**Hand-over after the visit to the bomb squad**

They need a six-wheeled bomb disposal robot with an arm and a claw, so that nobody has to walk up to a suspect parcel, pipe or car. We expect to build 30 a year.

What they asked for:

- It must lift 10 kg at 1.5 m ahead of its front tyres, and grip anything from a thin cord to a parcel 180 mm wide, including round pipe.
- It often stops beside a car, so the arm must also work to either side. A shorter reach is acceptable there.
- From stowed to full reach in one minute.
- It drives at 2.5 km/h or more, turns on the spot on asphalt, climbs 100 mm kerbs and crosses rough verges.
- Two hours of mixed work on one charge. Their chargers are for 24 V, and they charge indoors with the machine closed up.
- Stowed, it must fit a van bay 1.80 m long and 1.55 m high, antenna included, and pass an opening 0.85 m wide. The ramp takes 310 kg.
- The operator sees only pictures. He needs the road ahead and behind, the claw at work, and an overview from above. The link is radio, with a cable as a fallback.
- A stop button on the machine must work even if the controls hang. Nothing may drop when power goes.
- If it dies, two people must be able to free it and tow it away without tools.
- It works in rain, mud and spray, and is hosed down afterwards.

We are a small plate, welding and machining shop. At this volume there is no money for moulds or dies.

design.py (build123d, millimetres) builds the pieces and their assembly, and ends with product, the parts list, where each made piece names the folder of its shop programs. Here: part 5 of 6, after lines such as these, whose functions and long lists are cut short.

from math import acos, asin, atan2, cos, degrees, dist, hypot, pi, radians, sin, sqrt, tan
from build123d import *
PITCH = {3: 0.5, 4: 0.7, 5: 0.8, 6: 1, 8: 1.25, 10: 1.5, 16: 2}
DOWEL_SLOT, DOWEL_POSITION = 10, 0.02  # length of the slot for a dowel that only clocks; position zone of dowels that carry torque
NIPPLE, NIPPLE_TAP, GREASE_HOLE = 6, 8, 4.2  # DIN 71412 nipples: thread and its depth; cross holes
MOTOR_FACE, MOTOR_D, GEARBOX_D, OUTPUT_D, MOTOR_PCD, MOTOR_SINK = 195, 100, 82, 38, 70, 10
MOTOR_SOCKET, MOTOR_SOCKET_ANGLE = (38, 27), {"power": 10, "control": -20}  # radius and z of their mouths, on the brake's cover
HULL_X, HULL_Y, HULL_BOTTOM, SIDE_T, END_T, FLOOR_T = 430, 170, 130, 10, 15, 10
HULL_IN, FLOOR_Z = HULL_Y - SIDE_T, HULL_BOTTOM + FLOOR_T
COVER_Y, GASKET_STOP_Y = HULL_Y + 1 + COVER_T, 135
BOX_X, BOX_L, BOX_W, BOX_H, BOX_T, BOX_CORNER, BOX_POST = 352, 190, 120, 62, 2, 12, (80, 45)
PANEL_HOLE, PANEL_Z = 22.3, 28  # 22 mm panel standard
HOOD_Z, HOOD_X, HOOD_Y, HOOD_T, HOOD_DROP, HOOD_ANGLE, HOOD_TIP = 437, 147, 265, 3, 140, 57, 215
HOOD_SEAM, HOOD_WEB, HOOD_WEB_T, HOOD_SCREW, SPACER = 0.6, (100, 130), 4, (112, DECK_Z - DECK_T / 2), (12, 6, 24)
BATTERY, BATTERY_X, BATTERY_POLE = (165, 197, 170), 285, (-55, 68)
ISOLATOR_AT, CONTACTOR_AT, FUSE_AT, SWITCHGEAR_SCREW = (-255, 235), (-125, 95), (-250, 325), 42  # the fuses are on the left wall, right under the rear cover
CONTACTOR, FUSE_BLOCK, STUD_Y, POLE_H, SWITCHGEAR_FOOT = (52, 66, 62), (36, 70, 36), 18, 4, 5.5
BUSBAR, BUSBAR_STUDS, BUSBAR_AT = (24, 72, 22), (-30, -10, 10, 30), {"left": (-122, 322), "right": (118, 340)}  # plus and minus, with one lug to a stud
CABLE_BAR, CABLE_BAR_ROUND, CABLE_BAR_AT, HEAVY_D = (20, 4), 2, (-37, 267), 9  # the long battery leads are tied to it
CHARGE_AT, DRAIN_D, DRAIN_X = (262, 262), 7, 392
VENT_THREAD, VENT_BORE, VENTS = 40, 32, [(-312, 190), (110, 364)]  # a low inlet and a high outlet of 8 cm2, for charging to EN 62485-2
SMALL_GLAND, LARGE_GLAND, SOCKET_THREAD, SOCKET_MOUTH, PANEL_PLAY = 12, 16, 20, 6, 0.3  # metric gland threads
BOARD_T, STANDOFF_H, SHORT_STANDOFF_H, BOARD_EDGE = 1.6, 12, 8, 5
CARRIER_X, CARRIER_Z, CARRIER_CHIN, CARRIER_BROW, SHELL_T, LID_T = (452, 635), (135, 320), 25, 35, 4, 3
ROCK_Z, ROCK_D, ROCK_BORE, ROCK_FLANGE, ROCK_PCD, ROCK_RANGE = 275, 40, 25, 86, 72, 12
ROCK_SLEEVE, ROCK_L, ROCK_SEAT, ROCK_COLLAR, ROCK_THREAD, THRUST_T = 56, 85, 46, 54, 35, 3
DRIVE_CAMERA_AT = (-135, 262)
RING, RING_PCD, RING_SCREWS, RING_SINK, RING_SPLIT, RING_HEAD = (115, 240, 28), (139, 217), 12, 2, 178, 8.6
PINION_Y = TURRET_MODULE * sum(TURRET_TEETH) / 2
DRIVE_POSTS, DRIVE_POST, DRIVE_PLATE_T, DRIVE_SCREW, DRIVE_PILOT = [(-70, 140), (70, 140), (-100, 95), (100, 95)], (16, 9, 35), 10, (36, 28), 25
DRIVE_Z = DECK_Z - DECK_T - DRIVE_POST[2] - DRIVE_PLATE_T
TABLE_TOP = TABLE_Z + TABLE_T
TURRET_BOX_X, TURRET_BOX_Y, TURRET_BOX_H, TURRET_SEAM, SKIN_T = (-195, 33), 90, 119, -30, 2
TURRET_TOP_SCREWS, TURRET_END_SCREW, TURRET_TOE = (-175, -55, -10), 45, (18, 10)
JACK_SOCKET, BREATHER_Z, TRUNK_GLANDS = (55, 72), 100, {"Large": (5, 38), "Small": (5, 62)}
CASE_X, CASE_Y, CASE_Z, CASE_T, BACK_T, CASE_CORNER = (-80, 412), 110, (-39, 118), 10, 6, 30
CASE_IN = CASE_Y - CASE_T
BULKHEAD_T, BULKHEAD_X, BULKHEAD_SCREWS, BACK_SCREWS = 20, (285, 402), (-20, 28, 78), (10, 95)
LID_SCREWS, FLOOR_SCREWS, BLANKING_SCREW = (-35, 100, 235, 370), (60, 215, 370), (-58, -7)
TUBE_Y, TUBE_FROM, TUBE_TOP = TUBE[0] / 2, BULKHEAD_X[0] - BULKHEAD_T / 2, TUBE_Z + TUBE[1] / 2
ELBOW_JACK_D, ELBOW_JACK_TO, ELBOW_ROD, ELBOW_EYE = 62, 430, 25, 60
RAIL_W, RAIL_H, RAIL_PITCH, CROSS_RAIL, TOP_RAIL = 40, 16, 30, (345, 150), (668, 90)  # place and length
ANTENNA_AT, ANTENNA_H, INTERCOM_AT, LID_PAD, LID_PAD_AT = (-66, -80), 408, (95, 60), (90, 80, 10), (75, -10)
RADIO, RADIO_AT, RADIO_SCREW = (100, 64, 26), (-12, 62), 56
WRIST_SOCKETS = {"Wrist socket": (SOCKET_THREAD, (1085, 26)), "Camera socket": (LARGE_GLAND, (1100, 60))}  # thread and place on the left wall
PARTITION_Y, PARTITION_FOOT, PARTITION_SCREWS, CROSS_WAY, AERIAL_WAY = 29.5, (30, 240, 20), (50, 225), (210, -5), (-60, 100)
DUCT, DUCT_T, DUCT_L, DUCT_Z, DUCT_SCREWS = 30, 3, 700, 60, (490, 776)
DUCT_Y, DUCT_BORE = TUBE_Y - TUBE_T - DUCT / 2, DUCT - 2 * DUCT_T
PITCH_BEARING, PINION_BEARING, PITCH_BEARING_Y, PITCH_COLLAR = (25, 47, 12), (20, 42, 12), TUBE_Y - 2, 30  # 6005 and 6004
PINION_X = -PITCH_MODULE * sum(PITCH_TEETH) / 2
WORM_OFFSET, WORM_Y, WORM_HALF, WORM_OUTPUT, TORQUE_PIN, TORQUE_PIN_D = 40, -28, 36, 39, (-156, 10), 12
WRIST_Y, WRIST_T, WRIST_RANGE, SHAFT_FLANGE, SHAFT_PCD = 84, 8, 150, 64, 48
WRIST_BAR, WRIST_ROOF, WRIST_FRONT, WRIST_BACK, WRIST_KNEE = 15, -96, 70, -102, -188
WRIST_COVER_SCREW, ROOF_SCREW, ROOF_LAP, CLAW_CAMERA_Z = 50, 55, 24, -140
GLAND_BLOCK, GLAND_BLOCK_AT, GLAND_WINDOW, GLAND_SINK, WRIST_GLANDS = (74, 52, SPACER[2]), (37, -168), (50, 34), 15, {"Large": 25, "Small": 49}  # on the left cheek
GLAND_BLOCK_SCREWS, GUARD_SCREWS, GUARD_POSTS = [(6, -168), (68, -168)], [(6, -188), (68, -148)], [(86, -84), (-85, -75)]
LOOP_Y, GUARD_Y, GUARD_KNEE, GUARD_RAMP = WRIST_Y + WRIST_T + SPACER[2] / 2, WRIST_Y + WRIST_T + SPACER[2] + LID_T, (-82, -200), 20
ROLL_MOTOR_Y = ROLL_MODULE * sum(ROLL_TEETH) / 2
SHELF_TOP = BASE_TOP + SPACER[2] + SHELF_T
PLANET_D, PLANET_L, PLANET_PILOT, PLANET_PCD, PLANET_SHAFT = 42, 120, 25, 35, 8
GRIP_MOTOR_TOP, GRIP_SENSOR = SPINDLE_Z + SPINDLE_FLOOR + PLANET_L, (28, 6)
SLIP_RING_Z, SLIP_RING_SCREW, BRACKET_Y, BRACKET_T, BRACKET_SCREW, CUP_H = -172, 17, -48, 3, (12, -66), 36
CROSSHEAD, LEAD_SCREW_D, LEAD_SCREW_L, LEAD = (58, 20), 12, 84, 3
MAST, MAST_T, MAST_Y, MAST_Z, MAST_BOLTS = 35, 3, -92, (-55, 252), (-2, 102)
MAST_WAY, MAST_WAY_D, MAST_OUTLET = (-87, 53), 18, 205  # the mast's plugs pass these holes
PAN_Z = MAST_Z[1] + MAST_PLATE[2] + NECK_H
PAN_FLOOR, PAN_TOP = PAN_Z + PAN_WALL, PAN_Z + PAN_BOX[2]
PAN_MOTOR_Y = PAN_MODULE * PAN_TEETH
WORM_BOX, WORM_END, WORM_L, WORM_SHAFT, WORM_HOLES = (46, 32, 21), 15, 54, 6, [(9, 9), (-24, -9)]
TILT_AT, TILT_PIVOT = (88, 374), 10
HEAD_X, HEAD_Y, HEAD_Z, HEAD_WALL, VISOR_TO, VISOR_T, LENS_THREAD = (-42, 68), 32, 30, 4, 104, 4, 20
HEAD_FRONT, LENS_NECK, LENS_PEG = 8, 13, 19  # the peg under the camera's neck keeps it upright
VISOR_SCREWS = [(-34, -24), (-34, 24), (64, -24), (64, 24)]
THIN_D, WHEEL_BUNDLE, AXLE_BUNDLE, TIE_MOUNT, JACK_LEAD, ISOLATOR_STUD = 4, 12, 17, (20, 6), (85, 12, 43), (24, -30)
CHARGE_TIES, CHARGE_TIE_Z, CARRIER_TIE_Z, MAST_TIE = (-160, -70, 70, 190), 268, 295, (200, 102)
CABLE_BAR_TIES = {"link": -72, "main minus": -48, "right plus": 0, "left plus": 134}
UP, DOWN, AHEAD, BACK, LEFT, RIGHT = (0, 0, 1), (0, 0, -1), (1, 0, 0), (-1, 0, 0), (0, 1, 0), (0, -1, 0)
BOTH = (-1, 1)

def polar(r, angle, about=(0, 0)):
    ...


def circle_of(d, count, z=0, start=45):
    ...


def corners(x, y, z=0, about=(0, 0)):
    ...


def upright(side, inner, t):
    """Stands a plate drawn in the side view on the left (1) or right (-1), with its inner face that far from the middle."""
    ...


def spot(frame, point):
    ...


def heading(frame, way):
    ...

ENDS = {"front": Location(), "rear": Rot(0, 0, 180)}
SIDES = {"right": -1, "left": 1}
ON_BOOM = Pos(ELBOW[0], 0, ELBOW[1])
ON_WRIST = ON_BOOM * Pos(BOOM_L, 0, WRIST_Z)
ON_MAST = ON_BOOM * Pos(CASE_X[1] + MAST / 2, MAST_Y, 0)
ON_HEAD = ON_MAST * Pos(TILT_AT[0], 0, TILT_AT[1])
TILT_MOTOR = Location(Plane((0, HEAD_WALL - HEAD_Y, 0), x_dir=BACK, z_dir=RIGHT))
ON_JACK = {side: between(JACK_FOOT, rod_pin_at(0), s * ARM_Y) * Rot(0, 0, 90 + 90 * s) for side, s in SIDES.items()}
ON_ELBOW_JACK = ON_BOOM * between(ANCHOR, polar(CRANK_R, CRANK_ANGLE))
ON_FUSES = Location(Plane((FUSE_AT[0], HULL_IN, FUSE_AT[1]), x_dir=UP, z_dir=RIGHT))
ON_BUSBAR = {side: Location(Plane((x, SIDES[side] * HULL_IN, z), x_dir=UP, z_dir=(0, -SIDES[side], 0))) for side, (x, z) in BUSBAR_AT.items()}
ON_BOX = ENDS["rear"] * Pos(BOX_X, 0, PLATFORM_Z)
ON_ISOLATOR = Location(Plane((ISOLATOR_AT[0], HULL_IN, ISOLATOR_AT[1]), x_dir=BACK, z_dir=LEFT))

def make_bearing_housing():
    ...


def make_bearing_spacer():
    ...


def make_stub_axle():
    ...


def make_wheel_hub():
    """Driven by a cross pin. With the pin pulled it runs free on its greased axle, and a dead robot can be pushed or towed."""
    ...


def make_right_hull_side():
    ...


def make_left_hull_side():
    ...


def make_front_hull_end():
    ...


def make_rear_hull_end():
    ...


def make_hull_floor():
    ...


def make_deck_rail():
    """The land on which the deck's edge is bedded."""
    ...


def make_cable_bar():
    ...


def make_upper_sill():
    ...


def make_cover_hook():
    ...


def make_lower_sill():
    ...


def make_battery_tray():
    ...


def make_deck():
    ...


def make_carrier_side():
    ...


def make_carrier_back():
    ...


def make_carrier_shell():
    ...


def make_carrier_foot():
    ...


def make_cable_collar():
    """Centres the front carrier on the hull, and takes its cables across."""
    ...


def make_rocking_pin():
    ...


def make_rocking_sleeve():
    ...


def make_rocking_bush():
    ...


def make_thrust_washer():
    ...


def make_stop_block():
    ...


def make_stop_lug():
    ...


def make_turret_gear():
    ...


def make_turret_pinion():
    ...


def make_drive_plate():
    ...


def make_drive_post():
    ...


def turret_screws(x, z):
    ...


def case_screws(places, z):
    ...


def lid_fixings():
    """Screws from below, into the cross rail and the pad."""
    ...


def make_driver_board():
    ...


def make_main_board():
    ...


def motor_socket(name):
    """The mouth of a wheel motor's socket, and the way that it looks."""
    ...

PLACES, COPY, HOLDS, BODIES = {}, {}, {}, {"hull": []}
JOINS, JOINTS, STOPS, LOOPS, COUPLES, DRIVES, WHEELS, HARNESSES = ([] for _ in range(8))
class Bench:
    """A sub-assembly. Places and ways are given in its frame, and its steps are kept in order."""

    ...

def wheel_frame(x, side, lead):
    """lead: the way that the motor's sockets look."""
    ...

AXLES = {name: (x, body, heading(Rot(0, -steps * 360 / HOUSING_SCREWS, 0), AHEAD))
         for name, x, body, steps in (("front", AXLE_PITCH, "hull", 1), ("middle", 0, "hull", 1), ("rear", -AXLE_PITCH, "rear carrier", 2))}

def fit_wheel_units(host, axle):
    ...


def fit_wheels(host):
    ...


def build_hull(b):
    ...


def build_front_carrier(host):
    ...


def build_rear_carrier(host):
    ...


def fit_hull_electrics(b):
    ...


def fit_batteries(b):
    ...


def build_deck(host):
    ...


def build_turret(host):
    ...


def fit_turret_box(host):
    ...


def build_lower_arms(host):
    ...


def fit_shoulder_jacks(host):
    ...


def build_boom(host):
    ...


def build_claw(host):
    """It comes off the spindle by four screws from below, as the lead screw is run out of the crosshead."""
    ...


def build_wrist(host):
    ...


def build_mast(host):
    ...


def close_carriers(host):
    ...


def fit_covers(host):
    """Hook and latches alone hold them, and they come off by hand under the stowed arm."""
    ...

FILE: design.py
def fit_hood(host):
    for side, s in SIDES.items():
        b = Bench(side + " hood", Rot(0, 0, 90 - 90 * s))
        sheet = b.put("Hood", Pos(0, 0, HOOD_Z))
        b.put("Hood web", upright(1, COVER_Y, HOOD_WEB_T), DOWN, join=("weld", sheet))  # TIG welded
        on = host.at(b.frame)
        on.take(b, LEFT, 380)
        on.fit("Button screw M6x16", [(k * HOOD_SCREW[0], COVER_Y + HOOD_WEB_T, HOOD_SCREW[1]) for k in BOTH], LEFT)


def close_arm(host):
    on = host.at(ON_WRIST, "wrist")
    on.fit("Spacer", [(x, WRIST_Y + WRIST_T, z) for x, z in GUARD_POSTS], LEFT)
    on.put("Cable guard", Location(), LEFT)
    on.fit("Button screw M5x35", [(x, GUARD_Y, z) for x, z in GUARD_SCREWS + GUARD_POSTS], LEFT)
    on = host.at(ON_HEAD, "camera head")
    on.put("Visor", Pos(0, 0, HEAD_Z), UP)
    on.fit("Button screw M3x10", [(x, y, HEAD_Z + VISOR_T) for x, y in VISOR_SCREWS], UP)
    top = CASE_Z[1] + LID_T
    b = Bench("boom lid", ON_BOOM, "boom")
    b.put("Boom lid", Pos(0, 0, CASE_Z[1]))
    b.put("Cross rail", Pos(CROSS_RAIL[0], 0, top) * Rot(0, 0, 90), UP)
    b.put("Lid pad", Pos(*LID_PAD_AT, top), UP)
    b.fit("Button screw M5x12", lid_fixings(), DOWN)
    b.through_panel("Antenna", "Small lock nut", Pos(*ANTENNA_AT, top), LID_T)
    b.through_panel("Intercom", "Small lock nut", Pos(*INTERCOM_AT, top), LID_T)
    on = host.at(ON_BOOM, "boom")
    on.take(b, path=[(0, 0, 30), (0, 260, 0)])
    on.fit("Button screw M5x12", case_screws(LID_SCREWS, top), UP, 25)
    on.put("Top rail", Pos(TOP_RAIL[0], 0, TUBE_TOP), UP)
    on.fit("Button screw M4x20", [(TOP_RAIL[0] + s * RAIL_PITCH, 0, TUBE_TOP + RAIL_H) for s in BOTH], UP)
    on = host.at(Pos(0, 0, TABLE_TOP), "turret")
    on.put("Turret lid", Location(), path=[(0, 0, 45), (-420, 0, 0)])
    on.fit("Button screw M4x10", [p for x in TURRET_TOP_SCREWS[:2] for p in turret_screws(x, TURRET_BOX_H + SKIN_T)], UP, 25)
    on.fit("Button screw M4x10", turret_screws(TURRET_BOX_X[0] - SKIN_T, TURRET_END_SCREW), BACK, 25)


def build_robot():
    robot = Bench("robot")
    build_hull(robot)
    build_front_carrier(robot)
    build_rear_carrier(robot)
    fit_wheel_units(robot, "middle")
    for stage in (fit_hull_electrics, build_deck, fit_batteries, close_carriers, build_turret, build_lower_arms, fit_turret_box, fit_shoulder_jacks, build_boom,
                  build_wrist, build_claw, build_mast, close_arm, fit_hood, fit_covers, fit_wheels):
        stage(robot)
    return robot.steps

# ======== Wiring
# +24V: two 12 V 45 Ah batteries in series > 125 A fuse > key isolator > contactor > busbar > studs of the main board and of both wheel boards, and back by a second busbar,
#   all on 25 mm2 and with one lug to a stud; 90 A in a turn on the spot.
#   A wheel board has three channels (20 A breakers) for motors of 15 A, and 30 A for seconds; a pole has two 1.5 mm2 cores and two 16 A contacts.
#   The turret motor (4 A) has the main board's channel.
#   +24A (25 A breaker): up the turret to the shoulder board (two jacks, 7 A each, kept in step by their potentiometers), and on through a 15 A breaker to the right
#   boom board (elbow jack 8 A, pan, tilt) and the left one (wrist pitch 4 A, claw roll, and the grip through its slip ring). The controller keeps their sum under 21 A.
#   Jacks and worm motors have 10 A breakers and 1 mm2; the four small motors have bridges that limit their current, and 2.5 A polymer fuses. All of these reset themselves.
# +24K: 7.5 A branch fuse > auxiliary pole of the isolator > main board. From it come
#   +24B (5 A breaker, 0.5 mm2): every board and the radio; each board makes 12 V for its camera and gate driver, and 3.3 V for controller and sensors;
#   +24S (5 A breaker, 0.5 mm2) > stop button > STOP, which runs in the bus. It feeds the contactor's coil and all seven brakes (a 0.75 A fuse each), and enables the large bridges,
#   so the button cuts the drives and drops the brakes without any controller.
# Charging, with the key off: socket > 10 A branch fuse > batteries, 8 A from an outside charger.
# The bus is one line of screened twisted pairs (supply and STOP, CAN, balanced video): main > right wheels > left wheels > shoulder > right boom > left boom > radio.

CUT = {  # free lengths of each harness, in the order of its runs
    "Battery link": [275, 200], "Battery plus": [100], "Fuse to isolator": [110], "Isolator to contactor": [120], "Plus feed": [185], "Main plus": [250],
    "Right plus": [200, 225], "Left plus": [80, 225], "Minus feed": [250], "Main minus": [205, 170], "Right minus": [195], "Left minus": [290],
    "Key feed": [100], "Switchgear": [100, 240, 52, 75, 90, 42, 145, 125, 100],
    "Stop button and tether": [280, 510, 90, 160, 140], "Right wheel bus": [335], "Left wheel bus": [105], "Middle right power": [255], "Middle right control": [180],
    "Middle left power": [195], "Middle left control": [250], "Front axle": [44, 200, 110, 290, 185, 140, 200, 140, 290, 200, 350, 175, 330, 200, 215],
    "Rear axle": [140, 200, 162, 112, 135, 210, 265, 200, 175, 195, 210, 185, 320, 200, 300, 200, 245], "Turret motor": [345], "Turret bus": [260, 200, 261, 140, 155],
    "Right jack socket": [240], "Left jack": [215], "Left jack socket": [160], "Right jack": [210], "Arm bus": [135, 370, 380, 175, 250, 390, 368, 195],
    "Boom bus": [44, 60, 44, 165, 75], "Elbow jack": [215, 155, 210, 90], "Pitch motor": [700, 205, 108], "Camera socket": [700, 90, 145],
    "Wrist socket": [700, 35, 145, 110, 70], "Wrist motors": [345, 26, 145, 165], "Wrist camera": [340, 175], "Grip motor": [85], "Radio": [180], "Antenna": [160],
    "Intercom": [155], "Pan motor": [60, 115, 132, 195, 100, 38], "Camera head": [95, 170, 110, 132, 375, 160, 70, 31],
}
WHEEL_POWER, WHEEL_CONTROL, ARM_POWER = ("4x1.5 PUR robot cable", 8), ("6x0.14 PUR robot cable", 4.5), ("4x1 PUR robot cable", 7)  # with their diameters
MOTOR_CABLE, PAN_CABLE, WRIST_CABLE = ("5x1 PUR robot cable", 7.7), ("5x0.14 PUR robot cable", 4.2), ("14x0.25 PUR robot cable", 7.9)
BUS_CABLE, LINK_CABLE, CAMERA_CABLE = ("3x2x0.25 screened robot cable", 5.2), ("4x2x0.25 screened robot cable", 5.5), ("3x2x0.14 screened robot cable", 4)
CAMERA_LEAD = ("3x2x0.25 screened robot cable", 4.8)
WHITE, BROWN = "white 0.5 mm2", "brown 0.5 mm2"  # the heavier pair of bus and link
PAIRS = [("CANH", "green", 0.05), ("CANL", "yellow", 0.05), ("VIDEOP", "grey", 0.02), ("VIDEON", "pink", 0.02)]
CAMERA_CORES = {1: ("+12C", "white", 0.5), 4: ("GND", "brown", 0.5), 3: ("TXD", "green", 0.01), 6: ("RXD", "yellow", 0.01), 2: ("CAMERA", "grey", 0.02), 5: ("RETURN", "pink", 0.02)}
IN_OPEN_HULL, AT_BATTERIES = "Drain valve-2", "@rear battery strap"


def bus_cores(supply, brakes):
    """Cores are given by the board's pin: net, colour and current."""
    return {1: ("+24B", WHITE, supply), 6: ("STOP", BROWN, brakes)} | dict(zip((3, 8, 5, 10), PAIRS))


def motor_cores(n, amps, brake=False):
    cores = {1: (f"MA{n}", "red", amps), 4: (f"MB{n}", "black", amps), 5: ("+3V3", "orange", 0.02), 6: ("GND", "blue", 0.02), 7: (f"SA{n}", "white", 0.01)}
    return cores | ({8: (f"SB{n}", "grey", 0.01), 2: (f"FEED{n}", "brown", 0.4), 3: (f"BRAKE{n}", "violet", 0.4)} if brake else {})


def supply_cores(net, count, amps):
    return dict(enumerate([(net, "red", amps / count)] * count + [("GND", "black", amps / count)] * count, 1))


def in_turn(cores, first=1):
    return dict(enumerate(cores.values(), first))


class Harness:
    """Points and ways are given in the harness's frame, unless an end names its own."""

    def __init__(self, name, after, frame=Location()):
        self.frame, self.lengths = frame, iter(CUT[name])
        self.entry = {"name": name, "after": after, "ends": {}, "holds": {}, "runs": []}
        HARNESSES.append(self.entry)

    def socket(self, name, board, ref, **more):
        self.entry["ends"][name] = {"board": COPY[board + " board"], "ref": ref, "keyed": "label and length", **more}

    def end(self, name, on, by, at, out, frame=None, **more):
        frame = frame or self.frame
        self.entry["ends"][name] = {"on": on, "by": by, "at": spot(frame, at), "out": heading(frame, out), **more}

    def strip(self, name, at, along, body):
        self.entry["ends"][name] = {"by": "strip", "at": spot(self.frame, at), "along": heading(self.frame, along), "body": body}

    def hold(self, name, at, along, **by):
        Bench(name, self.frame).hold(name, at, along, **by)

    def run(self, *stations, **more):
        via = []
        for station in stations:
            via += [spot(self.frame, station)] if isinstance(station, tuple) else [station] + ([] if station == stations[-1] else [next(self.lengths)])
        self.entry["holds"] |= {name: HOLDS[name] for name in stations if name in HOLDS}
        self.entry["runs"].append({"via": via, **more} if more else via)

    def later(self, step, *names):
        """These ends and holds are made at that step."""
        for table in (self.entry["ends"], self.entry["holds"]):
            table |= {name: table[name] | {"after": step} for name in names if name in table}

    def wires(self, size, start, stop, cores, far=None):
        """far: the pins at the second end, if they aren't those at the first."""
        self.entry.setdefault("wires", []).extend([net, f"{start}.{a}", f"{stop}.{b}", f"{size} {colour}".strip(), amps] for (a, (net, colour, amps)), b in zip(cores.items(), far or cores))

    def cable(self, stock, start, stop, cores, far=None, abreast=1):
        """abreast: so many cores share a pin's current, each to a contact of its own at the second end."""
        cores = [[net, str(a), str(b + k * len(cores)), colour, amps / abreast] for (a, (net, colour, amps)), b in zip(cores.items(), far or cores) for k in range(abreast)]
        self.entry.setdefault("cables", []).append({"kind": stock[0], "d": stock[1], "from": start, "to": stop, "cores": cores})

    def feed(self, name, stock, board, ref, cores, abreast=1, **more):
        """A cable from a board to the end of that name."""
        self.socket(name + " plug", board, ref, **more)
        self.cable(stock, name + " plug", name, cores, in_turn(cores), abreast)

    def bus(self, start, stop, supply, brakes, **more):
        self.socket("bus from", start, "J3" if start == "main" else "J1", **more)
        self.socket("bus to", stop, "J2", **more)
        self.cable(BUS_CABLE, "bus from", "bus to", bus_cores(supply, brakes))  # the screen's drain wire goes to pin 4


def wire_supply():
    pole = lambda end, s, out: (COPY[end + " battery"], spot(ENDS[end], (BATTERY_X + BATTERY_POLE[0], s * BATTERY_POLE[1], FLOOR_Z + BATTERY[2] + POLE_H)), out, UP)
    key = lambda s, out: ("Isolator-1", spot(ON_ISOLATOR, (s * STUD_Y, *ISOLATOR_STUD)), out, UP)
    fuse = lambda s, out: ("Fuse block-1", spot(ON_FUSES, (0, s * STUD_Y, FUSE_BLOCK[2])), out, RIGHT)
    contactor = lambda s, out: ("Contactor-1", (CONTACTOR_AT[0], CONTACTOR_AT[1] + s * STUD_Y, FLOOR_Z + CONTACTOR[2]), out, UP)
    busbar = lambda side, k: (COPY[side + " busbar"], spot(ON_BUSBAR[side], (0, BUSBAR_STUDS[k], BUSBAR[2])), DOWN, (0, -SIDES[side], 0))
    for name, y in CABLE_BAR_TIES.items():
        Bench("hull").hold(name + " tie", (CABLE_BAR_AT[0], y, CABLE_BAR_AT[1] + HEAVY_D / 2), AHEAD, tie=COPY["cable bar"])
    for name, net, amps, start, stop, points in (
            ("Battery link", "MID", 90, pole("front", -1, BACK), pole("rear", 1, AHEAD), [(100, -68, 305), "link tie"]),
            ("Battery plus", "BATT", 90, pole("rear", -1, AHEAD), fuse(-1, AHEAD), [(-185, 95, 320)]),
            ("Fuse to isolator", "FUSED", 90, fuse(1, BACK), key(1, BACK), [(-318, 126, 293)]),
            ("Isolator to contactor", "KEYED", 90, key(-1, AHEAD), contactor(1, BACK), []),
            ("Plus feed", "+24V", 90, contactor(-1, RIGHT), busbar("left", 2), [(-127, 40, 232), (-130, 75, 262), (-132, 118, 272)]),
            ("Main plus", "+24V", 25, busbar("left", 3), ("main", "J1", LEFT), [(-152, 110, 265), (-150, 40, 225), (-122, 25, 180)]),
            ("Right plus", "+24V", 45, busbar("left", 1), ("right", "J10", LEFT), [(-110, 105, 280), (-85, 15, 270), "right plus tie", (80, -5, 210)]),
            ("Left plus", "+24V", 45, busbar("left", 0), ("left", "J10", LEFT), ["left plus tie", (40, 138, 255), (95, 135, 205)]),
            ("Minus feed", "GND", 90, pole("front", 1, (-0.6, -0.8, 0)), busbar("right", 3), [(180, -10, 298), (155, -95, 285)]),
            ("Main minus", "GND", 30, busbar("right", 0), ("main", "J2", AHEAD), [(70, -100, 280), (15, -50, 268), "main minus tie", (-80, -50, 225), (-68, -52, 175)]),
            ("Right minus", "GND", 45, busbar("right", 1), ("right", "J11", RIGHT), [(108, -132, 200)]),
            ("Left minus", "GND", 45, busbar("right", 2), ("left", "J11", RIGHT), [(126, -105, 265), (112, 10, 205)])):
        h = Harness(name, AT_BATTERIES if name.startswith("Battery") else IN_OPEN_HULL)
        h.end("a", start[0], "ring M6", *start[1:3], row=start[3])
        if len(stop) == 3:
            h.socket("b", *stop[:2], by="ring M5", out=stop[2], row=UP, mm2=25)  # tube lug 25-5
        else:
            h.end("b", stop[0], "ring M6", *stop[1:3], row=stop[3])
        h.run("a", *points, "b")
        h.wires("25 mm2 silicone", "a", "b", {1: (net, "black" if net == "GND" else "red", amps)})
        if name == "Minus feed":
            h.later(AT_BATTERIES, "a")

    branch = lambda s: ("Fuse block-1", "spade 6.3", (10 * s, -FUSE_BLOCK[1] / 2, 14), RIGHT, ON_FUSES)
    auxiliary = lambda s: ("Isolator-1", "spade 6.3", (-30, 10 * s, -12), BACK, ON_ISOLATOR)
    h = Harness("Key feed", IN_OPEN_HULL)
    h.end("fuse", *branch(-1))
    h.end("key", *auxiliary(1))
    h.run("fuse", (-185, 147, 280), "key")
    h.wires("0.75 mm2 PTFE", "fuse", "key", {1: ("LOGIC", "orange", 5)})

    h = Harness("Switchgear", IN_OPEN_HULL)
    h.socket("plug", "main", "J7")
    h.end("coil", "Contactor-1", "lead", (CONTACTOR_AT[0] + 16, CONTACTOR_AT[1] - CONTACTOR[1] / 2, FLOOR_Z + 35), RIGHT)
    h.end("key", *auxiliary(-1))
    h.end("fuse", *branch(1))
    h.end("charger", "Charge socket-1", "solder", (CHARGE_AT[0], HULL_Y - 16, CHARGE_AT[1]), RIGHT)
    h.hold("switchgear fork", (-110, 150, CHARGE_TIE_Z), AHEAD)
    h.run("plug", (-95, 20, 190), "coil")
    h.run("plug", (-88, 10, 240), (-85, 120, 250), "switchgear fork", "charge tie 1", cover="sleeve")
    for name in ("key", "fuse"):
        h.run("charge tie 1", name)
    h.run("switchgear fork", "charge tie 2", "charge tie 3", "charge tie 4", (245, 128, 264), "charger", cover="sleeve")
    h.wires("0.75 mm2 PTFE", "plug", "key", {1: ("+24K", "orange", 5)})
    h.wires("0.75 mm2 PTFE", "plug", "coil", {2: ("STOP", "brown", 0.3), 3: ("COIL", "violet", 0.3)}, (1, 2))
    h.wires("1.3 mm2 PTFE", "fuse", "charger", {1: ("CHARGE", "red", 8)})
    h.wires("1.3 mm2 PTFE", "plug", "charger", {4: ("GND", "black", 8)}, (2,))

    h = Harness("Stop button and tether", IN_OPEN_HULL)  # its free end goes through the gland as the cover is put on
    cores = {1: ("+24S", WHITE, 3.3), 5: ("STOP", BROWN, 3.3)} | dict(zip((2, 6, 3, 7), PAIRS)) | {4: ("GND", "blue", 0.05)}
    h.strip("box", (-320, -15, 460), BACK, "hull")
    h.end("stop", "Stop button-1", "screw", (0, 40 - BOX_W / 2, PANEL_Z), LEFT, ON_BOX, pitch=8)
    h.end("tether", "Tether socket-1", "solder", (BOX_L / 2 - 16, 0, PANEL_Z), BACK, ON_BOX)
    h.feed("box", LINK_CABLE, "main", "J8", cores)
    slack = [(-205, -122, 320), (-208, -120, 240), (-240, -120, 205), (-272, -120, 240), (-270, -112, 325), (-262, -45, 335)]  # the cover can be laid aside
    h.run("box plug", (-70, -60, 270), (-105, -130, 345), "stop tie", *slack, "cover gland", (-286, -10, 435), "box")
    h.run("box", (-360, -40, 465), (-385, -25, 445), (-358, -15, 445), "stop")
    h.run("box", (-370, -35, 475), "tether")
    loose = list(in_turn(cores).items())
    h.wires("", "box", "stop", dict(loose[:2]))
    h.wires("0.25 mm2", "box", "tether", dict(loose[2:]), range(1, 6))
    h.later("@rear cover", "cover gland")
    h.later("Tether socket-1", "box", "stop", "tether")  # with the box still off


def wire_wheel(h, axle, side, name, n):
    """One of a wheel's two cables, from channel n of its board. In the carriers the motor's plugs are angled outward."""
    (x, _, lead), cores = AXLES[axle], motor_cores(n, 15, brake=True)
    plug, stock, ref, pins = ("M12 power 4", WHEEL_POWER, 2 + n, (1, 4)) if name == "power" else ("M8 6", WHEEL_CONTROL, 6 + n, (2, 3, 5, 6, 7, 8))
    angled = {"exit": (0, SIDES[side], 0)} if x else {}
    h.end(f"{side} {name}", COPY[f"{axle} {side} wheel"], plug, *motor_socket(name), wheel_frame(x, SIDES[side], lead), keyed="label and length", **angled)
    h.feed(f"{side} {name}", stock, side, f"J{ref}", in_turn({pin: cores[pin] for pin in pins}), abreast=2 if name == "power" else 1)


def wire_wheels():
    for name, start, stop, supply, brakes, points in (("Right wheel bus", "main", "right", 2, 2.8, [(-88, -70, 245), (-37, -100, 273), (15, -112, 262), (58, -128, 225)]),
                                                      ("Left wheel bus", "right", "left", 1.8, 1.6, [(64, 0, 205)])):
        h = Harness(name, IN_OPEN_HULL)
        h.bus(start, stop, supply, brakes)
        h.run("bus from", *points, "bus to")
    for side, n, ways in (("right", 1, ([(70, -27, 320), (150, -28, 250)], [(110, -40, 260)])), ("left", 3, ([(120, 36, 275)], [(60, 20, 300), (150, 15, 240)]))):
        for name, way in zip(MOTOR_SOCKET_ANGLE, ways):
            h = Harness(f"Middle {side} {name}", IN_OPEN_HULL)
            wire_wheel(h, "middle", side, name, n)
            h.run(f"{side} {name}", *way, f"{side} {name} plug")
    for axle, k, channels, board, ties in (("front", 1, (3, 1), "right", ["front board tie"]), ("rear", -1, (2, 2), "left", ["rear side tie", "middle side tie", "rear board tie"])):
        h = Harness(axle.title() + " axle", IN_OPEN_HULL)
        h.run(axle + " fork", axle + " axle grommet", (380 * k, -60, ROCK_Z), axle + " corner tie", *ties)
        for (side, s), n in zip(SIDES.items(), channels):
            tie = f"{axle} carrier tie {1 if s * k < 0 else 2}"
            h.run(axle + " fork", (595 * k, 35 * s, 302), (595 * k, 115 * s, 300), tie)
            for name in MOTOR_SOCKET_ANGLE:
                wire_wheel(h, axle, side, name, n)
                h.run(tie, (520 * k, 115 * s, 285), (560 * k, 80 * s, 275), f"{side} {name}")
                h.run(ties[-1], *[(150 + 30 * k, -40, 255)] * (s > 0), f"{side} {name} plug")
        h.end("camera", COPY[axle + " camera"], "lead", (CARRIER_X[1] - 16, *DRIVE_CAMERA_AT), BACK, ENDS[axle])
        h.feed("camera", CAMERA_CABLE, board, "J6", CAMERA_CORES)
        h.run(axle + " carrier tie 1", (505 * k, -125 * k, 272), "camera")
        h.run(ties[-1], "camera plug")


def wire_turret():
    h = Harness("Turret motor", "@deck")  # reached through the hatches, before the batteries go in
    h.end("turret", "Turret gearmotor-1", "lead", (-46, PINION_Y - 28, DRIVE_Z - 35), BACK)
    h.feed("turret", MOTOR_CABLE, "main", "J6", motor_cores(1, 4))
    h.run("turret plug", (-140, -100, 260), (-115, 40, 310), "turret")

    h = Harness("Turret bus", "@deck")  # its upper plugs wait above the ring, and pilot ring and turntable go on over them
    h.socket("from", "main", "J5")
    h.socket("to", "turret", "J3")
    h.wires("1 mm2 PTFE", "from", "to", supply_cores("+24A>+24V", 3, 21))
    h.bus("left", "turret", 1.5, 0.4)
    h.run("from", (-125, -40, 235), (-70, 18, 255), (-37, 20, 274), "gearbox tie", cover="braid")
    h.run("bus from", (62, 95, 235), (28, 48, 268), "gearbox tie")
    h.run("gearbox tie", (5, 8, 440), "turret tie", cover="braid")
    h.run("turret tie", (-20, 5, 545), "to", cover="braid")
    h.run("turret tie", (-15, -22, 548), "bus to")
    h.later("Breather-1", "turret tie", "to", "bus to")

    for (side, s), n in zip(SIDES.items(), (1, 2)):
        socket, at, cores = COPY[side + " jack socket"], (s * JACK_SOCKET[0], TABLE_TOP + JACK_SOCKET[1]), motor_cores(n, 7)
        h = Harness(side.title() + " jack socket", "Breather-1")
        h.socket("plug", "turret", f"J{3 + n}", fitted_in_place=True)
        h.end("socket", socket, "lead", (TURRET_BOX_X[1] + SKIN_T - 8, *at), BACK)
        h.wires("1 mm2 PTFE", "plug", "socket", cores, in_turn(cores))
        h.run("plug", (-35, 45 * s, 522), "socket", cover="sleeve")
        jack = "left" if s < 0 else "right"  # each lead crosses along the pivot's axis, to the socket on the other side
        h = Harness(jack.title() + " jack", "Rod pin-2")
        h.end("jack", COPY[jack + " jack"][0], "lead", JACK_LEAD, AHEAD, ON_JACK[jack])
        h.end("plug", socket, "M12 power 5", (TURRET_BOX_X[1] + SKIN_T + SOCKET_MOUTH, *at), AHEAD, keyed="label")
        h.cable(MOTOR_CABLE, "plug", "jack", in_turn(cores))
        h.run("plug", (140, 45 * s, 505), (180, 10 * s, 520), "jack")

    h = Harness("Arm bus", "@boom back")
    h.socket("from", "turret", "J6", fitted_in_place=True)
    h.socket("to", "right boom", "J8", fitted_in_place=True)
    h.cable(ARM_POWER, "from", "to", supply_cores("+24A>+24V", 2, 15))
    h.bus("turret", "right boom", 1.3, 0.4, fitted_in_place=True)
    h.run("from", (-30, 38, 530), "large trunk gland", (-50, 0, 690), "arm clip", (-380, -85, 752), (-512, -52, 745), "large boom gland", (-530, -50, 880), "to")
    h.run("bus from", (-130, -30, 525), (-20, 48, 535), "small trunk gland", (-50, 20, 690), "arm clip")
    h.run("arm clip", (-380, -90, 752), (-512, -70, 752), "small boom gland", (-540, -70, 865), (-495, -45, 850), "bus to")


def wire_boom():
    h = Harness("Boom bus", "@mast", ON_BOOM)
    h.socket("from", "right boom", "J7")
    h.socket("to", "left boom", "J8")
    h.wires("1 mm2 PTFE", "from", "to", supply_cores("+24V", 2, 8))
    h.bus("right boom", "left boom", 1, 0.4)
    h.run("bus from", "right cross grommet", "left cross grommet", "bus to")
    h.run("from", (125, -48, 55), (195, -50, 5), "right cross grommet", cover="braid")
    h.run("left cross grommet", (216, 48, 20), "to", cover="braid")

    h = Harness("Elbow jack", "Elbow jack-1", ON_ELBOW_JACK)
    slant = lambda r, z: (*polar(r, 225), z)
    h.end("jack", "Elbow jack-1", "lead", slant(ELBOW_JACK_D / 2, 60), slant(1, 0))
    for name, z in (("motor tie", 240), ("barrel tie", ELBOW_JACK_TO - 40)):
        h.hold(name, slant(26 + MOTOR_CABLE[1] / 2, z), UP, tie="Elbow jack-1")
    h.feed("jack", MOTOR_CABLE, "right boom", "J3", motor_cores(1, 8))
    h.run("jack", slant(58, 100), "motor tie", "barrel tie", "jack grommet", "jack plug")
    h.later("@mast", "jack grommet", "jack plug")

    def in_duct(name, y, z):
        """Each cable has its lane."""
        h = Harness(name, "Pitch gearmotor-1", ON_BOOM)
        for end, x in (("inlet", TUBE_FROM), ("outlet", TUBE_FROM + DUCT_L)):
            h.hold(end, (x, DUCT_Y + y, DUCT_Z + z), AHEAD)
        h.run("inlet", "outlet", cover="braid", **{"in": "Cable duct-1"})
        return h

    behind = lambda piece: (WRIST_SOCKETS[piece][1][0], TUBE_Y - 8, WRIST_SOCKETS[piece][1][1])
    for name, lane, end, stock, ref, cores in (
            ("Pitch motor", (-5, -6), ("Pitch gearmotor-1", "lead", (PINION_X - 185, WORM_Y + 25, -WORM_OFFSET), LEFT, ON_WRIST), MOTOR_CABLE, "J3", motor_cores(1, 4)),
            ("Camera socket", (6, -7), ("Camera socket-1", "lead", behind("Camera socket"), RIGHT), CAMERA_CABLE, "J6", CAMERA_CORES)):
        h = in_duct(name, *lane)
        h.end("far", *end)
        h.feed("far", stock, "left boom", ref, cores, fitted_in_place=True, after="@mast")
        h.run("far plug", "inlet")
        h.run("outlet", "far")

    h = in_duct("Wrist socket", 0, 6)
    h.end("socket", "Wrist socket-1", "lead", behind("Wrist socket"), RIGHT)
    h.strip("jacket's end", (TUBE_FROM - 35, DUCT_Y, DUCT_Z + 6), BACK, "boom")
    roll, grip = motor_cores(2, 2, brake=True), motor_cores(3, 2)
    in_cable = {"roll": in_turn(roll), "grip": in_turn(grip, len(roll) + 1)}
    h.cable(WRIST_CABLE, "socket", "jacket's end", in_cable["roll"] | in_cable["grip"])
    h.run("jacket's end", "inlet")
    h.run("outlet", "socket")
    for name, ref, cores in (("roll", "J4", roll), ("grip", "J5", grip)):
        h.socket(name + " plug", "left boom", ref, fitted_in_place=True, after="@mast")
        h.wires("0.25 mm2", name + " plug", "jacket's end", cores, in_cable[name])
        h.run("jacket's end", name + " plug")

    mouth = lambda piece: (WRIST_SOCKETS[piece][1][0], TUBE_Y + SOCKET_MOUTH, WRIST_SOCKETS[piece][1][1])
    h = Harness("Wrist motors", "@wrist front", ON_WRIST)
    h.end("plug", "Wrist socket-1", "M17 17", mouth("Wrist socket"), LEFT, ON_BOOM, amps=3.6, exit=AHEAD)
    h.strip("jacket's end", (WRIST_GLANDS["Large"], LOOP_Y, GLAND_BLOCK_AT[1] + GLAND_WINDOW[1] / 2 - 2), DOWN, "wrist")
    h.end("roll", "Roll gearmotor-1", "solder", (0, ROLL_MOTOR_Y - PLANET_D / 2, SHELF_TOP + PLANET_L - 10), RIGHT, pitch=2, row=UP)
    h.end("grip", "Slip ring-1", "solder", (0, 0, SLIP_RING_Z + 28), UP, pitch=2)
    h.cable(WRIST_CABLE, "plug", "jacket's end", in_cable["roll"] | in_cable["grip"])
    h.run("plug", (-60, LOOP_Y, 15), (22, LOOP_Y, -15), "large wrist gland", "jacket's end")
    for name, way in (("roll", (20, 18, -135)), ("grip", (18, 4, -122))):
        h.wires("0.25 mm2", "jacket's end", name, in_cable[name], in_turn(in_cable[name]))
        h.run("jacket's end", (28, 85, -170), (31, 50, -158), way, name)
    h.later("@mast", "plug")

    h = Harness("Wrist camera", "@wrist front", ON_WRIST)
    h.end("plug", "Camera socket-1", "M12 8", mouth("Camera socket"), LEFT, ON_BOOM, exit=AHEAD, fitted_in_place=True)
    h.end("camera", "Claw camera-1", "lead", (WRIST_FRONT + SKIN_T - 10, 0, CLAW_CAMERA_Z), BACK)
    h.cable(CAMERA_LEAD, "plug", "camera", in_turn(CAMERA_CORES))
    h.run("plug", (-45, LOOP_Y, 32), (40, LOOP_Y, -8), "small wrist gland", (49, 80, -178), (44, 45, -162), (40, 15, -142), "camera")
    h.later("@mast", "plug")

    h = Harness("Grip motor", "@roll drive", ON_WRIST)
    h.end("ring", "Slip ring rotor-1", "solder", (0, 0, SLIP_RING_Z - 17), DOWN, pitch=1.6)
    h.end("motor", "Grip gearmotor-1", "lead", (0, 0, GRIP_MOTOR_TOP + GRIP_SENSOR[1]), UP)
    h.run("ring", *[(*polar(12, 90 * k), GRIP_MOTOR_TOP + 20 - 2 * k) for k in range(4)], "motor")
    h.wires("0.25 mm2 PTFE", "ring", "motor", in_turn(grip))

    h = Harness("Radio", "@mast", ON_BOOM)
    h.end("radio", "Radio-1", "lead", (RADIO_AT[0] + RADIO[0] / 2, CASE_IN - RADIO[2] / 2, RADIO_AT[1] - 20), AHEAD)
    h.feed("radio", BUS_CABLE, "left boom", "J1", {1: ("+24B", WHITE, 0.5), 4: ("GND", BROWN, 0.5)} | dict(zip((3, 8, 5, 10), PAIRS)))
    h.run("radio plug", (90, 45, 15), "radio")
    for name, at, plug, x, kind, d, way, angled in (("Antenna", ANTENNA_AT, "SMA", -35, "coax RG316", 2.5, [(-62, -60, 92), (AERIAL_WAY[0], 0, AERIAL_WAY[1])], {}),
                                                    ("Intercom", INTERCOM_AT, "jack", 30, "audio cable", 3, [(95, 62, 65), (75, 66, 42), (52, 66, 65)], {"exit": AHEAD})):
        h = Harness(name, "@mast", ON_BOOM)
        h.end("unit", name + "-1", "lead", (*at, CASE_Z[1] + LID_T - 10), DOWN)
        h.end("radio", "Radio-1", plug, (RADIO_AT[0] + x, CASE_IN - RADIO[2], RADIO_AT[1] + 22), RIGHT, **angled)
        h.run("unit", *way, "radio")
        h.entry["cables"] = [{"kind": kind, "d": d, "from": "unit", "to": "radio", "amps": 0.3}]


def wire_mast():
    y, z = MAST_WAY[0] - MAST_Y, MAST_WAY[1]
    drip_loop = ((BULKHEAD_X[0] - BULKHEAD_X[1] - MAST) / 2 - BULKHEAD_T, y, z - 25)
    into_mast = lambda name: [name + " rear bulkhead", drip_loop, name + " front bulkhead", (-MAST / 2, y, z), (4, 3, z + 30)]
    h = Harness("Pan motor", "@mast", ON_MAST)
    h.end("pan", COPY["pan motor"], "lead", (4 - WORM_L, PAN_MOTOR_Y - 12.5, PAN_FLOOR + WORM_BOX[2] / 2 + 6), RIGHT)
    h.feed("pan", PAN_CABLE, "right boom", "J4", motor_cores(2, 0.5), fitted_in_place=True)
    h.run("pan plug", "mast tie", *into_mast("pan"), (4, 0, MAST_OUTLET - 20), "mast grommet", (-48, -3, MAST_OUTLET + 15), "pan grommet", "pan")

    h = Harness("Camera head", "@mast", ON_MAST)
    h.end("tilt", COPY["tilt motor"], "lead", (-20, 0, -WORM_BOX[2]), DOWN, ON_HEAD * TILT_MOTOR)
    h.end("camera", "Zoom camera-1", "JST GH 6", (HEAD_X[1] - LENS_NECK, 4, 0), BACK, ON_HEAD, row=UP)
    h.socket("tilt plug", "right boom", "J5", fitted_in_place=True)
    h.socket("camera plug", "right boom", "J6", fitted_in_place=True)
    tilt, camera = motor_cores(3, 0.5), list(CAMERA_CORES.items())
    h.wires("0.14 mm2 PTFE", "tilt plug", "tilt", tilt, in_turn(tilt))
    h.wires("0.14 mm2 PTFE", "camera plug", "camera", dict(camera[:4]))
    h.cable(("micro coax 75 ohm", 1.3), "camera plug", "camera", dict(camera[4:]))
    for plug in ("tilt plug", "camera plug"):
        h.run(plug, (-270, 48, 95), "mast tie", cover="braid")
    h.run("mast tie", *into_mast("head"), (0, 0, PAN_Z), (0, 0, 335), "yoke grommet", (22, 60, 356), (72, 60, 371), (TILT_AT[0], 36, TILT_AT[1]), "head tie", cover="sleeve")
    h.run("head tie", (TILT_AT[0] + 45, 18, TILT_AT[1] + 8), (TILT_AT[0] + 22, 10, TILT_AT[1] + 5), "tilt")
    h.run("head tie", "camera")


def harnesses():
    for stage in (wire_supply, wire_wheels, wire_turret, wire_boom, wire_mast):
        stage()
    return HARNESSES


# ======== Parts list

MADE = {
    ("aluminium 6061-T6", "black paint"): [
        "Right hull side", "Left hull side", "Front hull end", "Rear hull end", "Hull floor", "Lower sill", "Upper sill", "Deck rail", "Battery tray", "Latch keeper",
        "Cover hook", "Cover rib", "Cable bar", "Carrier side", "Carrier back", "Carrier foot", "Stop lug", "Boom tube", "Bulkhead", "Mast", "Mast plate", "Mast gusset"],
    ("aluminium 6061-T6", "black anodised"): [
        "Bearing housing", "Deck", "Rocking sleeve", "Stop block", "Pilot ring", "Turntable", "Shoulder cheek", "Turret wall", "Outer arm plate", "Inner arm plate",
        "Long arm bar", "Short arm bar", "Arm sleeve", "Crank sleeve", "Tie sleeve", "Right elbow plate", "Left elbow plate", "Boom back", "Boom handle",
        "Right scalloped plate", "Left scalloped plate", "Boom stay", "Cross rail", "Top rail", "Pitch flange", "Right wrist cheek", "Left wrist cheek", "Wrist bar",
        "Wrist base", "Roll spindle", "Palm", "Finger", "Pan housing", "Pan lid", "Yoke foot", "Right yoke cheek", "Left yoke cheek", "Camera head",
        "Cable collar", "Turret bar", "Claw flange", "Lid pad", "Accessory post", "Gland block"],
    ("aluminium 6061-T6", "aluminium"): ["Bearing spacer", "Spacer", "Drive plate", "Drive post", "Anchor sleeve", "Roll spacer", "Motor shelf", "Pan hub", "Cable duct"],
    ("aluminium 5052-H32", "black paint"): [
        "Front cover", "Rear cover", "Guard", "Rear platform", "Rear box", "Hood", "Carrier shell", "Carrier lid", "Turret front", "Turret lid", "Boom lid", "Boom floor",
        "Nose plate", "Wrist back cover", "Wrist front cover", "Visor", "Rear box top", "Hood web", "Cable guard"],
    ("aluminium 5052-H32", "aluminium"): ["Slip ring bracket", "Right partition", "Left partition"],
    ("stainless steel 304", "stainless steel"): ["Battery strap", "Thrust washer", "Bearing retainer", "Drive link", "Idle link"],
    ("stainless steel 303", "stainless steel"): ["Pivot cap", "Tie cap", "Anchor cap"],
    ("stainless steel 420", "stainless steel"): ["Rocking pin"],  # it stands in the wheels' spray
    ("steel C45", "zinc steel"): ["Stub axle", "Wheel hub"],
    ("steel C45", "blackened steel"): ["Turret gear", "Turret pinion", "Roll gear", "Roll pinion", "Pitch shaft", "Pitch gear"],
    ("alloy steel 42CrMo4", "blackened steel"): ["Pitch pinion"],
    ("alloy steel 42CrMo4", "nickel"): ["Shoulder pin", "Cross pin", "Anchor pin", "Rod pin", "Clevis pin", "Claw pin", "Torque pin"],  # from quenched and tempered bar
    ("structural steel S355", "black paint"): ["Elbow crank", "Pin keeper"],
    ("phosphor bronze", "bronze"): ["Rocking bush", "Pivot bush", "Elbow bush", "Crosshead"],
    ("brass C360", "brass"): ["Pan pinion"],
    ("acetal (POM)", "black plastic"): ["Tilt pivot"],
    ("ABS", "black plastic"): ["Slip ring cup"],
    ("rubber EPDM", "black rubber"): ["Finger pad"],
    ("foam", "black rubber"): ["Battery pad", "Cover gasket"],  # closed-cell EPDM sponge
    ("FR4", "green plastic"): ["Driver board", "Main board", "Shoulder board", "Boom board"],
}
SCREWS = {"Cap screw": "ISO4762", "Button screw": "ISO7380", "Countersunk screw": "ISO10642", "Set screw": "ISO4026"}


def threads(d, depth, points, way=UP, male=False, pitch=None):
    """Threads that run from the points against the way."""
    return [{"male": male, "d": d, "pitch": pitch or PITCH[d], "from": p, "to": tuple(Vector(p) - Vector(way) * depth)} for p in points]


def neck(d, length, pitch=1.5):
    return threads(d, length, [(0, 0, 0)], male=True, pitch=pitch)


def nut_thread(d, height, pitch=1.5):
    return threads(d, height, [(0, 0, height)], pitch=pitch)


def bought(name, material, finish, grams, screwed=None, **more):
    return {"bought": name, "material": material, "finish": finish, "grams": grams, **({"threads": screwed} if screwed else {}), **more}


WHEEL = "ATV wheel: pneumatic knobby tyre 16 x 6.50-8 on a polished rim 8 x 5.5, four holes on 100, 190 kg"
WHEEL_MOTOR = "planetary gear motor 100 mm, 24 V, 300 W, 80:1, 37 rpm, 60 N m, 120 N m for 10 s, IP65, hollow output, with spring brake, encoder and M12 and M8 sockets"
SLEWING_RING = "bolted crossed roller bearing 115 x 240 x 28, sealed on both sides, static 135 kN"
TURRET_MOTOR = "worm gear motor 24 V, 80 W, 300:1, 10 rpm, 32 N m, self-locking, with a slip clutch in its worm wheel set to 64 N m, and absolute sensor and limit switches on its output"
SHOULDER_JACK = "electric linear actuator 24 V, 6000 N, 16 mm/s, stroke 305, ball screw, with load brake, potentiometer, limit switches and self-lubricating eye bushes"
ELBOW_JACK = "in-line electric linear actuator 24 V, 15000 N, 6.4 mm/s, stroke 135, ball screw, with load brake, potentiometer, limit switches and self-lubricating eye bushes"
PITCH_MOTOR = "worm gear motor size 40, 24 V, 80 W, 500:1, 6 rpm, 60 N m, 90 N m peak, self-locking, hollow output, with multi-turn potentiometer and rubber-bushed torque arm"
ROLL_MOTOR = "planetary gear motor 42 mm, 24 V, 100:1, 30 rpm, 7 N m, with brake and encoder"
GRIP_MOTOR = "planetary gear motor 42 mm, 24 V, 60 rpm, 5 N m, with thrust bearing, lead screw Tr 12 x 3 and a multi-turn absolute position sensor with analogue output"
CAMERA_MOTOR = "worm gear motor 24 V, 7 rpm, 2 N m, 46 x 32, with a magnetic angle sensor for a full turn"
SLIP_RING = "capsule slip ring 22 mm, 2 x 5 A and 4 x 2 A"
THIN_BEARING = "thin section ball bearing 6810-2RS, 50 x 65 x 7"
SEALED_PITCH_BEARING = "deep groove ball bearing 6005-2RS, 25 x 47 x 12"
SEALED_PINION_BEARING = "deep groove ball bearing 6004-2RS, 20 x 42 x 12"
BOUGHT = {
    "Tyre": bought(WHEEL, "rubber", "black rubber", 3600),
    "Rim": bought(WHEEL, "aluminium", "chrome", 1600),
    "Wheel gearmotor": bought(WHEEL_MOTOR, "steel", "dark grey paint", 5600, threads(6, 14, circle_of(MOTOR_PCD, 4, MOTOR_FACE, 0))),
    "Wheel gearmotor output": bought(WHEEL_MOTOR, "steel", "steel", 270),
    "Slewing outer ring": bought(SLEWING_RING, "bearing steel", "ground steel", 3971),
    "Slewing inner ring": bought(SLEWING_RING, "bearing steel", "ground steel", 2829, threads(8, RING[2], circle_of(RING_PCD[0], RING_SCREWS, RING[2]))),
    "Turret gearmotor": bought(TURRET_MOTOR, "aluminium and steel", "dark grey paint", 3300, threads(6, 14, corners(*DRIVE_SCREW))),
    "Turret gearmotor shaft": bought(TURRET_MOTOR, "steel", "steel", 160),
    "Shoulder jack": bought(SHOULDER_JACK, "aluminium and steel", "aluminium", 4000),
    "Shoulder jack rod": bought(SHOULDER_JACK, "hard-chromed steel", "chrome", 1200),
    "Elbow jack": bought(ELBOW_JACK, "aluminium and steel", "aluminium", 4000),
    "Elbow jack rod": bought(ELBOW_JACK, "hard-chromed steel", "chrome", 1700),
    "Pitch gearmotor": bought(PITCH_MOTOR, "aluminium and steel", "dark grey paint", 3300),
    "Pitch gearmotor output": bought(PITCH_MOTOR, "steel", "steel", 375),
    "Roll gearmotor": bought(ROLL_MOTOR, "steel", "nickel", 720, threads(4, 10, circle_of(PLANET_PCD, 4))),
    "Roll gearmotor shaft": bought(ROLL_MOTOR, "steel", "steel", 35),
    "Grip gearmotor": bought(GRIP_MOTOR, "steel", "nickel", 700, threads(4, 10, circle_of(PLANET_PCD, 4))),
    "Grip lead screw": bought(GRIP_MOTOR, "steel", "steel", 100, threads(LEAD_SCREW_D, LEAD_SCREW_L - 10, [(0, 0, LEAD_SCREW_L)], male=True, pitch=LEAD)),
    "Camera gearmotor": bought(CAMERA_MOTOR, "zinc alloy", "zinc alloy", 160, threads(3, 8, [(x, -y, 0) for x, y in WORM_HOLES])),
    "Pan shaft": bought(CAMERA_MOTOR, "steel", "steel", 8),
    "Tilt shaft": bought(CAMERA_MOTOR, "steel", "steel", 9),
    "Slip ring": bought(SLIP_RING, "ABS", "black plastic", 20),
    "Slip ring rotor": bought(SLIP_RING, "ABS", "black plastic", 5),
    **{f"{name} bearing {ring} ring": {"bought": f"BEARING {size}"} for name, size in (("Wheel", 6205), ("Pan", 6804)) for ring in ("inner", "outer")},
    "Pitch bearing inner ring": bought(SEALED_PITCH_BEARING, "bearing steel", "ground steel", 32),

    "Pitch bearing outer ring": bought(SEALED_PITCH_BEARING, "bearing steel", "ground steel", 48),
    "Pinion bearing inner ring": bought(SEALED_PINION_BEARING, "bearing steel", "ground steel", 27),
    "Pinion bearing outer ring": bought(SEALED_PINION_BEARING, "bearing steel", "ground steel", 42),
    "Roll bearing inner ring": bought(THIN_BEARING, "bearing steel", "ground steel", 20),
    "Roll bearing outer ring": bought(THIN_BEARING, "bearing steel", "ground steel", 32),
    "Wheel seal": bought("radial lip seal, NBR, shaft 35, seat 47, 7 wide", "rubber", "black rubber", 13),
    "Roll seal": bought("radial lip seal, NBR, shaft 55, seat 68, 8 wide", "rubber", "black rubber", 18),
    "Pan seal": bought("radial lip seal, NBR, shaft 20, seat 28, 4 wide", "rubber", "black rubber", 2),
    "Tilt seal": bought("radial lip seal, NBR, shaft 8, seat 12, 3 wide", "rubber", "black rubber", 0.3),
    "Wheel bolt": {"bought": "ISO4017 M10x16"},
    "Axle nut": {"bought": "ISO7040 M16"},
    "Axle washer": bought("heavy washer DIN 7349, 17 x 40 x 6", "steel", "zinc steel", 48),
    "Dowel": {"bought": "ISO2338 8x24"},
    "Hub pin": bought("clevis pin ISO 2341 B, 10 x 50", "steel", "zinc steel", 38),
    "Hub pin clip": bought("R-clip DIN 11024, 2.5 x 45, on a 10 mm pin", "spring steel", "zinc steel", 4, flexible=True),
    "Grease nipple": bought("straight conical grease nipple with M6 thread", "steel", "zinc steel", 3.1, neck(NIPPLE, 5.5, 1)),
    "Short dowel": {"bought": "ISO2338 8x16"},
    "Standoff nut": {"bought": "ISO4032 M6", "finish": "stainless steel"},
    "Gasket stop": bought("spacer ring 5.3 x 10 x 2", "stainless steel", "stainless steel", 1),
    "Axle key": bought("parallel key DIN 6885 A 8 x 7 x 36", "steel", "steel", 15),
    "Pinion key": bought("parallel key DIN 6885 A 6 x 6 x 50", "steel", "steel", 14),
    "Pitch key": bought("parallel key DIN 6885 A 8 x 7 x 45", "steel", "steel", 19),
    "Roll key": bought("low parallel key DIN 6885-3 A 5 x 3 x 22", "steel", "steel", 2.5),
    "Pin shim": bought("shim ring DIN 988 16 x 22 x 1", "stainless steel", "stainless steel", 1.4),
    **{f"Circlip {d}": bought(f"shaft circlip DIN 471 {d} x {t}, groove {groove}", "spring steel", "blackened steel", grams, flexible=True) for d, t, groove, grams in (
        (8, 0.8, "7.6 x 0.9", 0.2), (16, 1, "15.2 x 1.1", 0.8), (20, 1.2, "19 x 1.3", 1.3), (25, 1.2, "23.9 x 1.3", 2), (50, 2, "47 x 2.15", 10))},
    "Shaft nut": bought("self-locking ring nut GUK M35 x 1.5, 50 x 11", "steel", "zinc steel", 75, nut_thread(ROCK_THREAD, 11)),
    "Large washer": bought("large washer ISO 7094, 6.6 x 22 x 2", "stainless steel", "stainless steel", 5.5),
    "Thumb screw": bought("knurled thumb screw DIN 464 M4 x 8", "steel", "blackened steel", 9, neck(4, 8, 0.7)),
    "Small gland": bought("cable gland M12 x 1.5, IP68", "pa6", "black plastic", 5, neck(12, 8)),
    "Large gland": bought("cable gland M16 x 1.5, IP68", "pa6", "black plastic", 8, neck(16, 8)),
    "Small lock nut": bought("lock nut M12 x 1.5", "brass", "nickel", 2, nut_thread(12, 3)),
    "Large lock nut": bought("lock nut M16 x 1.5", "brass", "nickel", 3, nut_thread(16, 3)),
    "Lens nut": bought("lock nut M20 x 1.5", "brass", "nickel", 5, nut_thread(LENS_THREAD, 3.5)),
    "Panel nut": bought("lock nut M22 x 1.5", "brass", "nickel", 7, nut_thread(22, 4)),
    "Vent nut": bought("lock nut M40 x 1.5", "pa6", "black plastic", 4, nut_thread(VENT_THREAD, 5)),
    "Board standoff": bought("hexagon standoff M3 x 12, male and female", "brass", "nickel", 2.5, neck(3, 5, 0.5) + threads(3, 6, [(0, 0, STANDOFF_H)])),
    "Short standoff": bought("hexagon standoff M3 x 8, male and female", "brass", "nickel", 1.7, neck(3, 5, 0.5) + threads(3, 6, [(0, 0, SHORT_STANDOFF_H)])),
    "Box standoff": bought("hexagon standoff M6 x 60, male and female", "brass", "nickel", 42, neck(6, 10, 1) + threads(6, 12, [(0, 0, BOX_H - BOX_T)])),
    "Cable clip": bought("P-clip 10.5 mm, band 12 wide, nylon, M5", "pa6", "black plastic", 2),
    "Grommet": bought("cable grommet for a 9 mm hole in 3 mm sheet, bore 4.2", "rubber", "black rubber", 0.6),
    "Yoke grommet": bought("cable grommet for a 9 mm hole in 6 mm plate, bore 4.5", "rubber", "black rubber", 0.8),
    "Rotor grommet": bought("grommet for a 14 mm hole in 6 mm plate, bore 9.5", "rubber", "black rubber", 1.2),
    "Wall grommet": bought("split membrane grommet for a 25 mm hole in 2 mm sheet, cables to 8 mm", "rubber", "black rubber", 4),
    "Blind grommet": bought("blind grommet for a 25 mm hole in 2 mm sheet", "rubber", "black rubber", 2),
    "Lid plug": bought("blind grommet for a 25 mm hole in 3 mm sheet", "rubber", "black rubber", 2),
    "Axle grommet": bought("split push-in cable grommet for a 25 mm bore and five cables", "rubber", "black rubber", 6),
    "Hub grommet": bought("split push-in cable grommet for a 12 mm bore, bore 4.5", "rubber", "black rubber", 1.4),
    "Pivot grommet": bought("split push-in cable grommet for a 7 mm bore, bore 4.5", "rubber", "black rubber", 0.4),
    "Duct bush": bought("open push-in edge bush for 30 x 3 square tube", "rubber", "black rubber", 1.6),
    "Bulkhead grommet": bought("split push-in cable grommet for an 18 mm bore and two cables of 4.5", "rubber", "black rubber", 3),
    "Tie mount": bought("self-adhesive cable tie mount 20 x 20", "pa6", "black plastic", 1),
    "Rubber buffer": bought("polyurethane rubber buffer 18 x 12, 92 Shore A, with M5 stud", "rubber", "black rubber", 7, neck(5, 8, 0.8)),
    "Toggle latch": bought("toggle latch 110 x 31, adjustable wire bail, 1000 N", "stainless steel", "stainless steel", 60),
    "Battery": bought("sealed lead-acid battery 12 V 45 Ah, M6 studs", "lead and ABS", "grey plastic", 14500),
    "Contactor": bought("DC contactor 150 A, coil 24 V, M6 studs", "pa6 and copper", "black plastic", 380),
    "Fuse block": bought("fuse block with a 125 A main fuse and branch fuses of 7.5 A and 10 A, M6 studs", "pa6 and copper", "black plastic", 120),
    "Busbar": bought("insulated busbar 150 A with four M6 studs", "pa6 and copper", "black plastic", 110),
    "Isolator": bought("key battery isolator switch 150 A with a 10 A auxiliary pole, M6 studs", "pa6 and copper", "red plastic", 180, threads(22, 12, [(0, 0, 20)], male=True, pitch=1.5)),
    "Stop button": bought("emergency stop button 22 mm, 40 mm head, twist release, 1 NC, 24 V 6 A", "pa6", "red plastic", 60, neck(22, 13)),
    "Tether socket": bought("circular panel socket, 8 poles, 8 A, IP67, with cap", "brass", "nickel", 55, neck(22, 16)),
    "Charge socket": bought("circular panel socket, 2 poles, 16 A, shrouded contacts, IP67, with cap", "brass", "nickel", 55, neck(22, 16)),
    "Jack socket": bought("panel socket M12 power, L-coded, 5 poles, 16 A, IP67, neck M16", "brass", "nickel", 22, neck(LARGE_GLAND, 8)),
    "Camera socket": bought("screened panel socket M12, 8 poles, 2 A, IP67, neck M16", "brass", "nickel", 20, neck(LARGE_GLAND, 8)),
    "Wrist socket": bought("panel socket M17, 17 poles, 3.6 A, IP67, neck M20", "brass", "nickel", 32, neck(SOCKET_THREAD, 8)),
    "Battery vent": bought("hooded enclosure vent M40 x 1.5 with gauze, 8 cm2 free, IP44", "pa6", "black plastic", 35, neck(VENT_THREAD, 16)),
    "Breather": bought("membrane breather plug M12 x 1.5, IP68", "pa6", "black plastic", 3, neck(SMALL_GLAND, 10)),
    "Drain valve": bought("one-way drain plug M12 x 1.5", "brass", "nickel", 14, neck(SMALL_GLAND, 10)),
    "Drive camera": bought("flush-mount colour camera 12 V 1 W with lamps and serial control, IP68", "aluminium and glass", "black paint", 45, neck(22, 16)),
    "Claw camera": bought("colour camera with two LED lamps and serial control, 12 V 6 W, IP67, with its lead", "aluminium and glass", "black paint", 520, neck(12, 10)),
    "Zoom camera": bought("miniature zoom camera 12 V 2 W with serial control (VISCA), IP67, with face seal and locating peg", "aluminium and glass", "grey paint", 130, neck(LENS_THREAD, LENS_NECK)),
    "Antenna": bought("whip antenna, 50 ohm, 400 mm, M12 base", "sheathed steel", "black rubber", 160, neck(12, 10)),
    "Intercom": bought("weatherproof loudspeaker 3 W with microphone", "ABS", "black plastic", 190, neck(12, 10)),
    "Radio": bought("video and data radio 24 V 10 W, CAN, with flanges", "aluminium", "aluminium", 280),
}


def parts_list():
    made = {name: {"folder": name.lower().replace(" ", "_"), "material": material, "finish": finish} for (material, finish), names in MADE.items() for name in names}
    screws = {name: {"bought": name.replace(kind, standard), "finish": "stainless steel"} for name in PLACES for kind, standard in SCREWS.items() if name.startswith(kind)}
    return made | {name: entry for name, entry in BOUGHT.items() if name in PLACES} | screws


def pitch_flange_tolerances(face, pilot, dowels):
    """Both dowels carry the wrist's torque, so both have round holes, which the mill places true to the pilot. Each is given by its height in the piece."""
    return {"general": "ISO 2768-mK", "datums": [(SHAFT_PCD / 2, 0, face), (PITCH_COLLAR / 2, 0, pilot)],
            "features": [{"at": at, "size": "H7", "position": DOWEL_POSITION} for at in circle_of(SHAFT_PCD, 2, dowels, 90)]}


def copies(name, piece):
    return [place * piece for place in PLACES[name]]


if __name__ == "__main__":
    order = build_robot()
    assembly = Compound(children=[
        *copies("Hull floor", make_hull_floor()),  # Hull floor
        *copies("Battery tray", make_battery_tray()),  # Battery tray
        *copies("Right hull side", make_right_hull_side()),  # Right hull side
        *copies("Left hull side", make_left_hull_side()),  # Left hull side
        *copies("Cable bar", make_cable_bar()),  # Cable bar
        *copies("Front hull end", make_front_hull_end()),  # Front hull end
        *copies("Lower sill", make_lower_sill()),  # Lower sill
        *copies("Upper sill", make_upper_sill()),  # Upper sill
        *copies("Cover hook", make_cover_hook()),  # Cover hook
        *copies("Deck rail", make_deck_rail()),  # Deck rail
        *copies("Rear hull end", make_rear_hull_end()),  # Rear hull end
        *copies("Carrier back", make_carrier_back()),  # Carrier back
        *copies("Carrier foot", make_carrier_foot()),  # Carrier foot
        *copies("Carrier shell", make_carrier_shell()),  # Carrier shell
        *copies("Carrier side", make_carrier_side()),  # Carrier side
        *copies("Cable collar", make_cable_collar()),  # Cable collar
        *copies("Bearing housing", make_bearing_housing()),  # Bearing housing
        *copies("Bearing spacer", make_bearing_spacer()),  # Bearing spacer
        *copies("Stub axle", make_stub_axle()),  # Stub axle
        *copies("Wheel hub", make_wheel_hub()),  # Wheel hub
        *copies("Rocking pin", make_rocking_pin()),  # Rocking pin
        *copies("Stop block", make_stop_block()),  # Stop block
        *copies("Stop lug", make_stop_lug()),  # Stop lug
        *copies("Rocking sleeve", make_rocking_sleeve()),  # Rocking sleeve
        *copies("Rocking bush", make_rocking_bush()),  # Rocking bush
        *copies("Thrust washer", make_thrust_washer()),  # Thrust washer
        *copies("Driver board", make_driver_board()),  # Driver board
        *copies("Main board", make_main_board()),  # Main board
        *copies("Deck", make_deck()),  # Deck
        *copies("Turret gear", make_turret_gear()),  # Turret gear
        *copies("Drive plate", make_drive_plate()),  # Drive plate
        *copies("Turret pinion", make_turret_pinion()),  # Turret pinion
        *copies("Drive post", make_drive_post()),  # Drive post
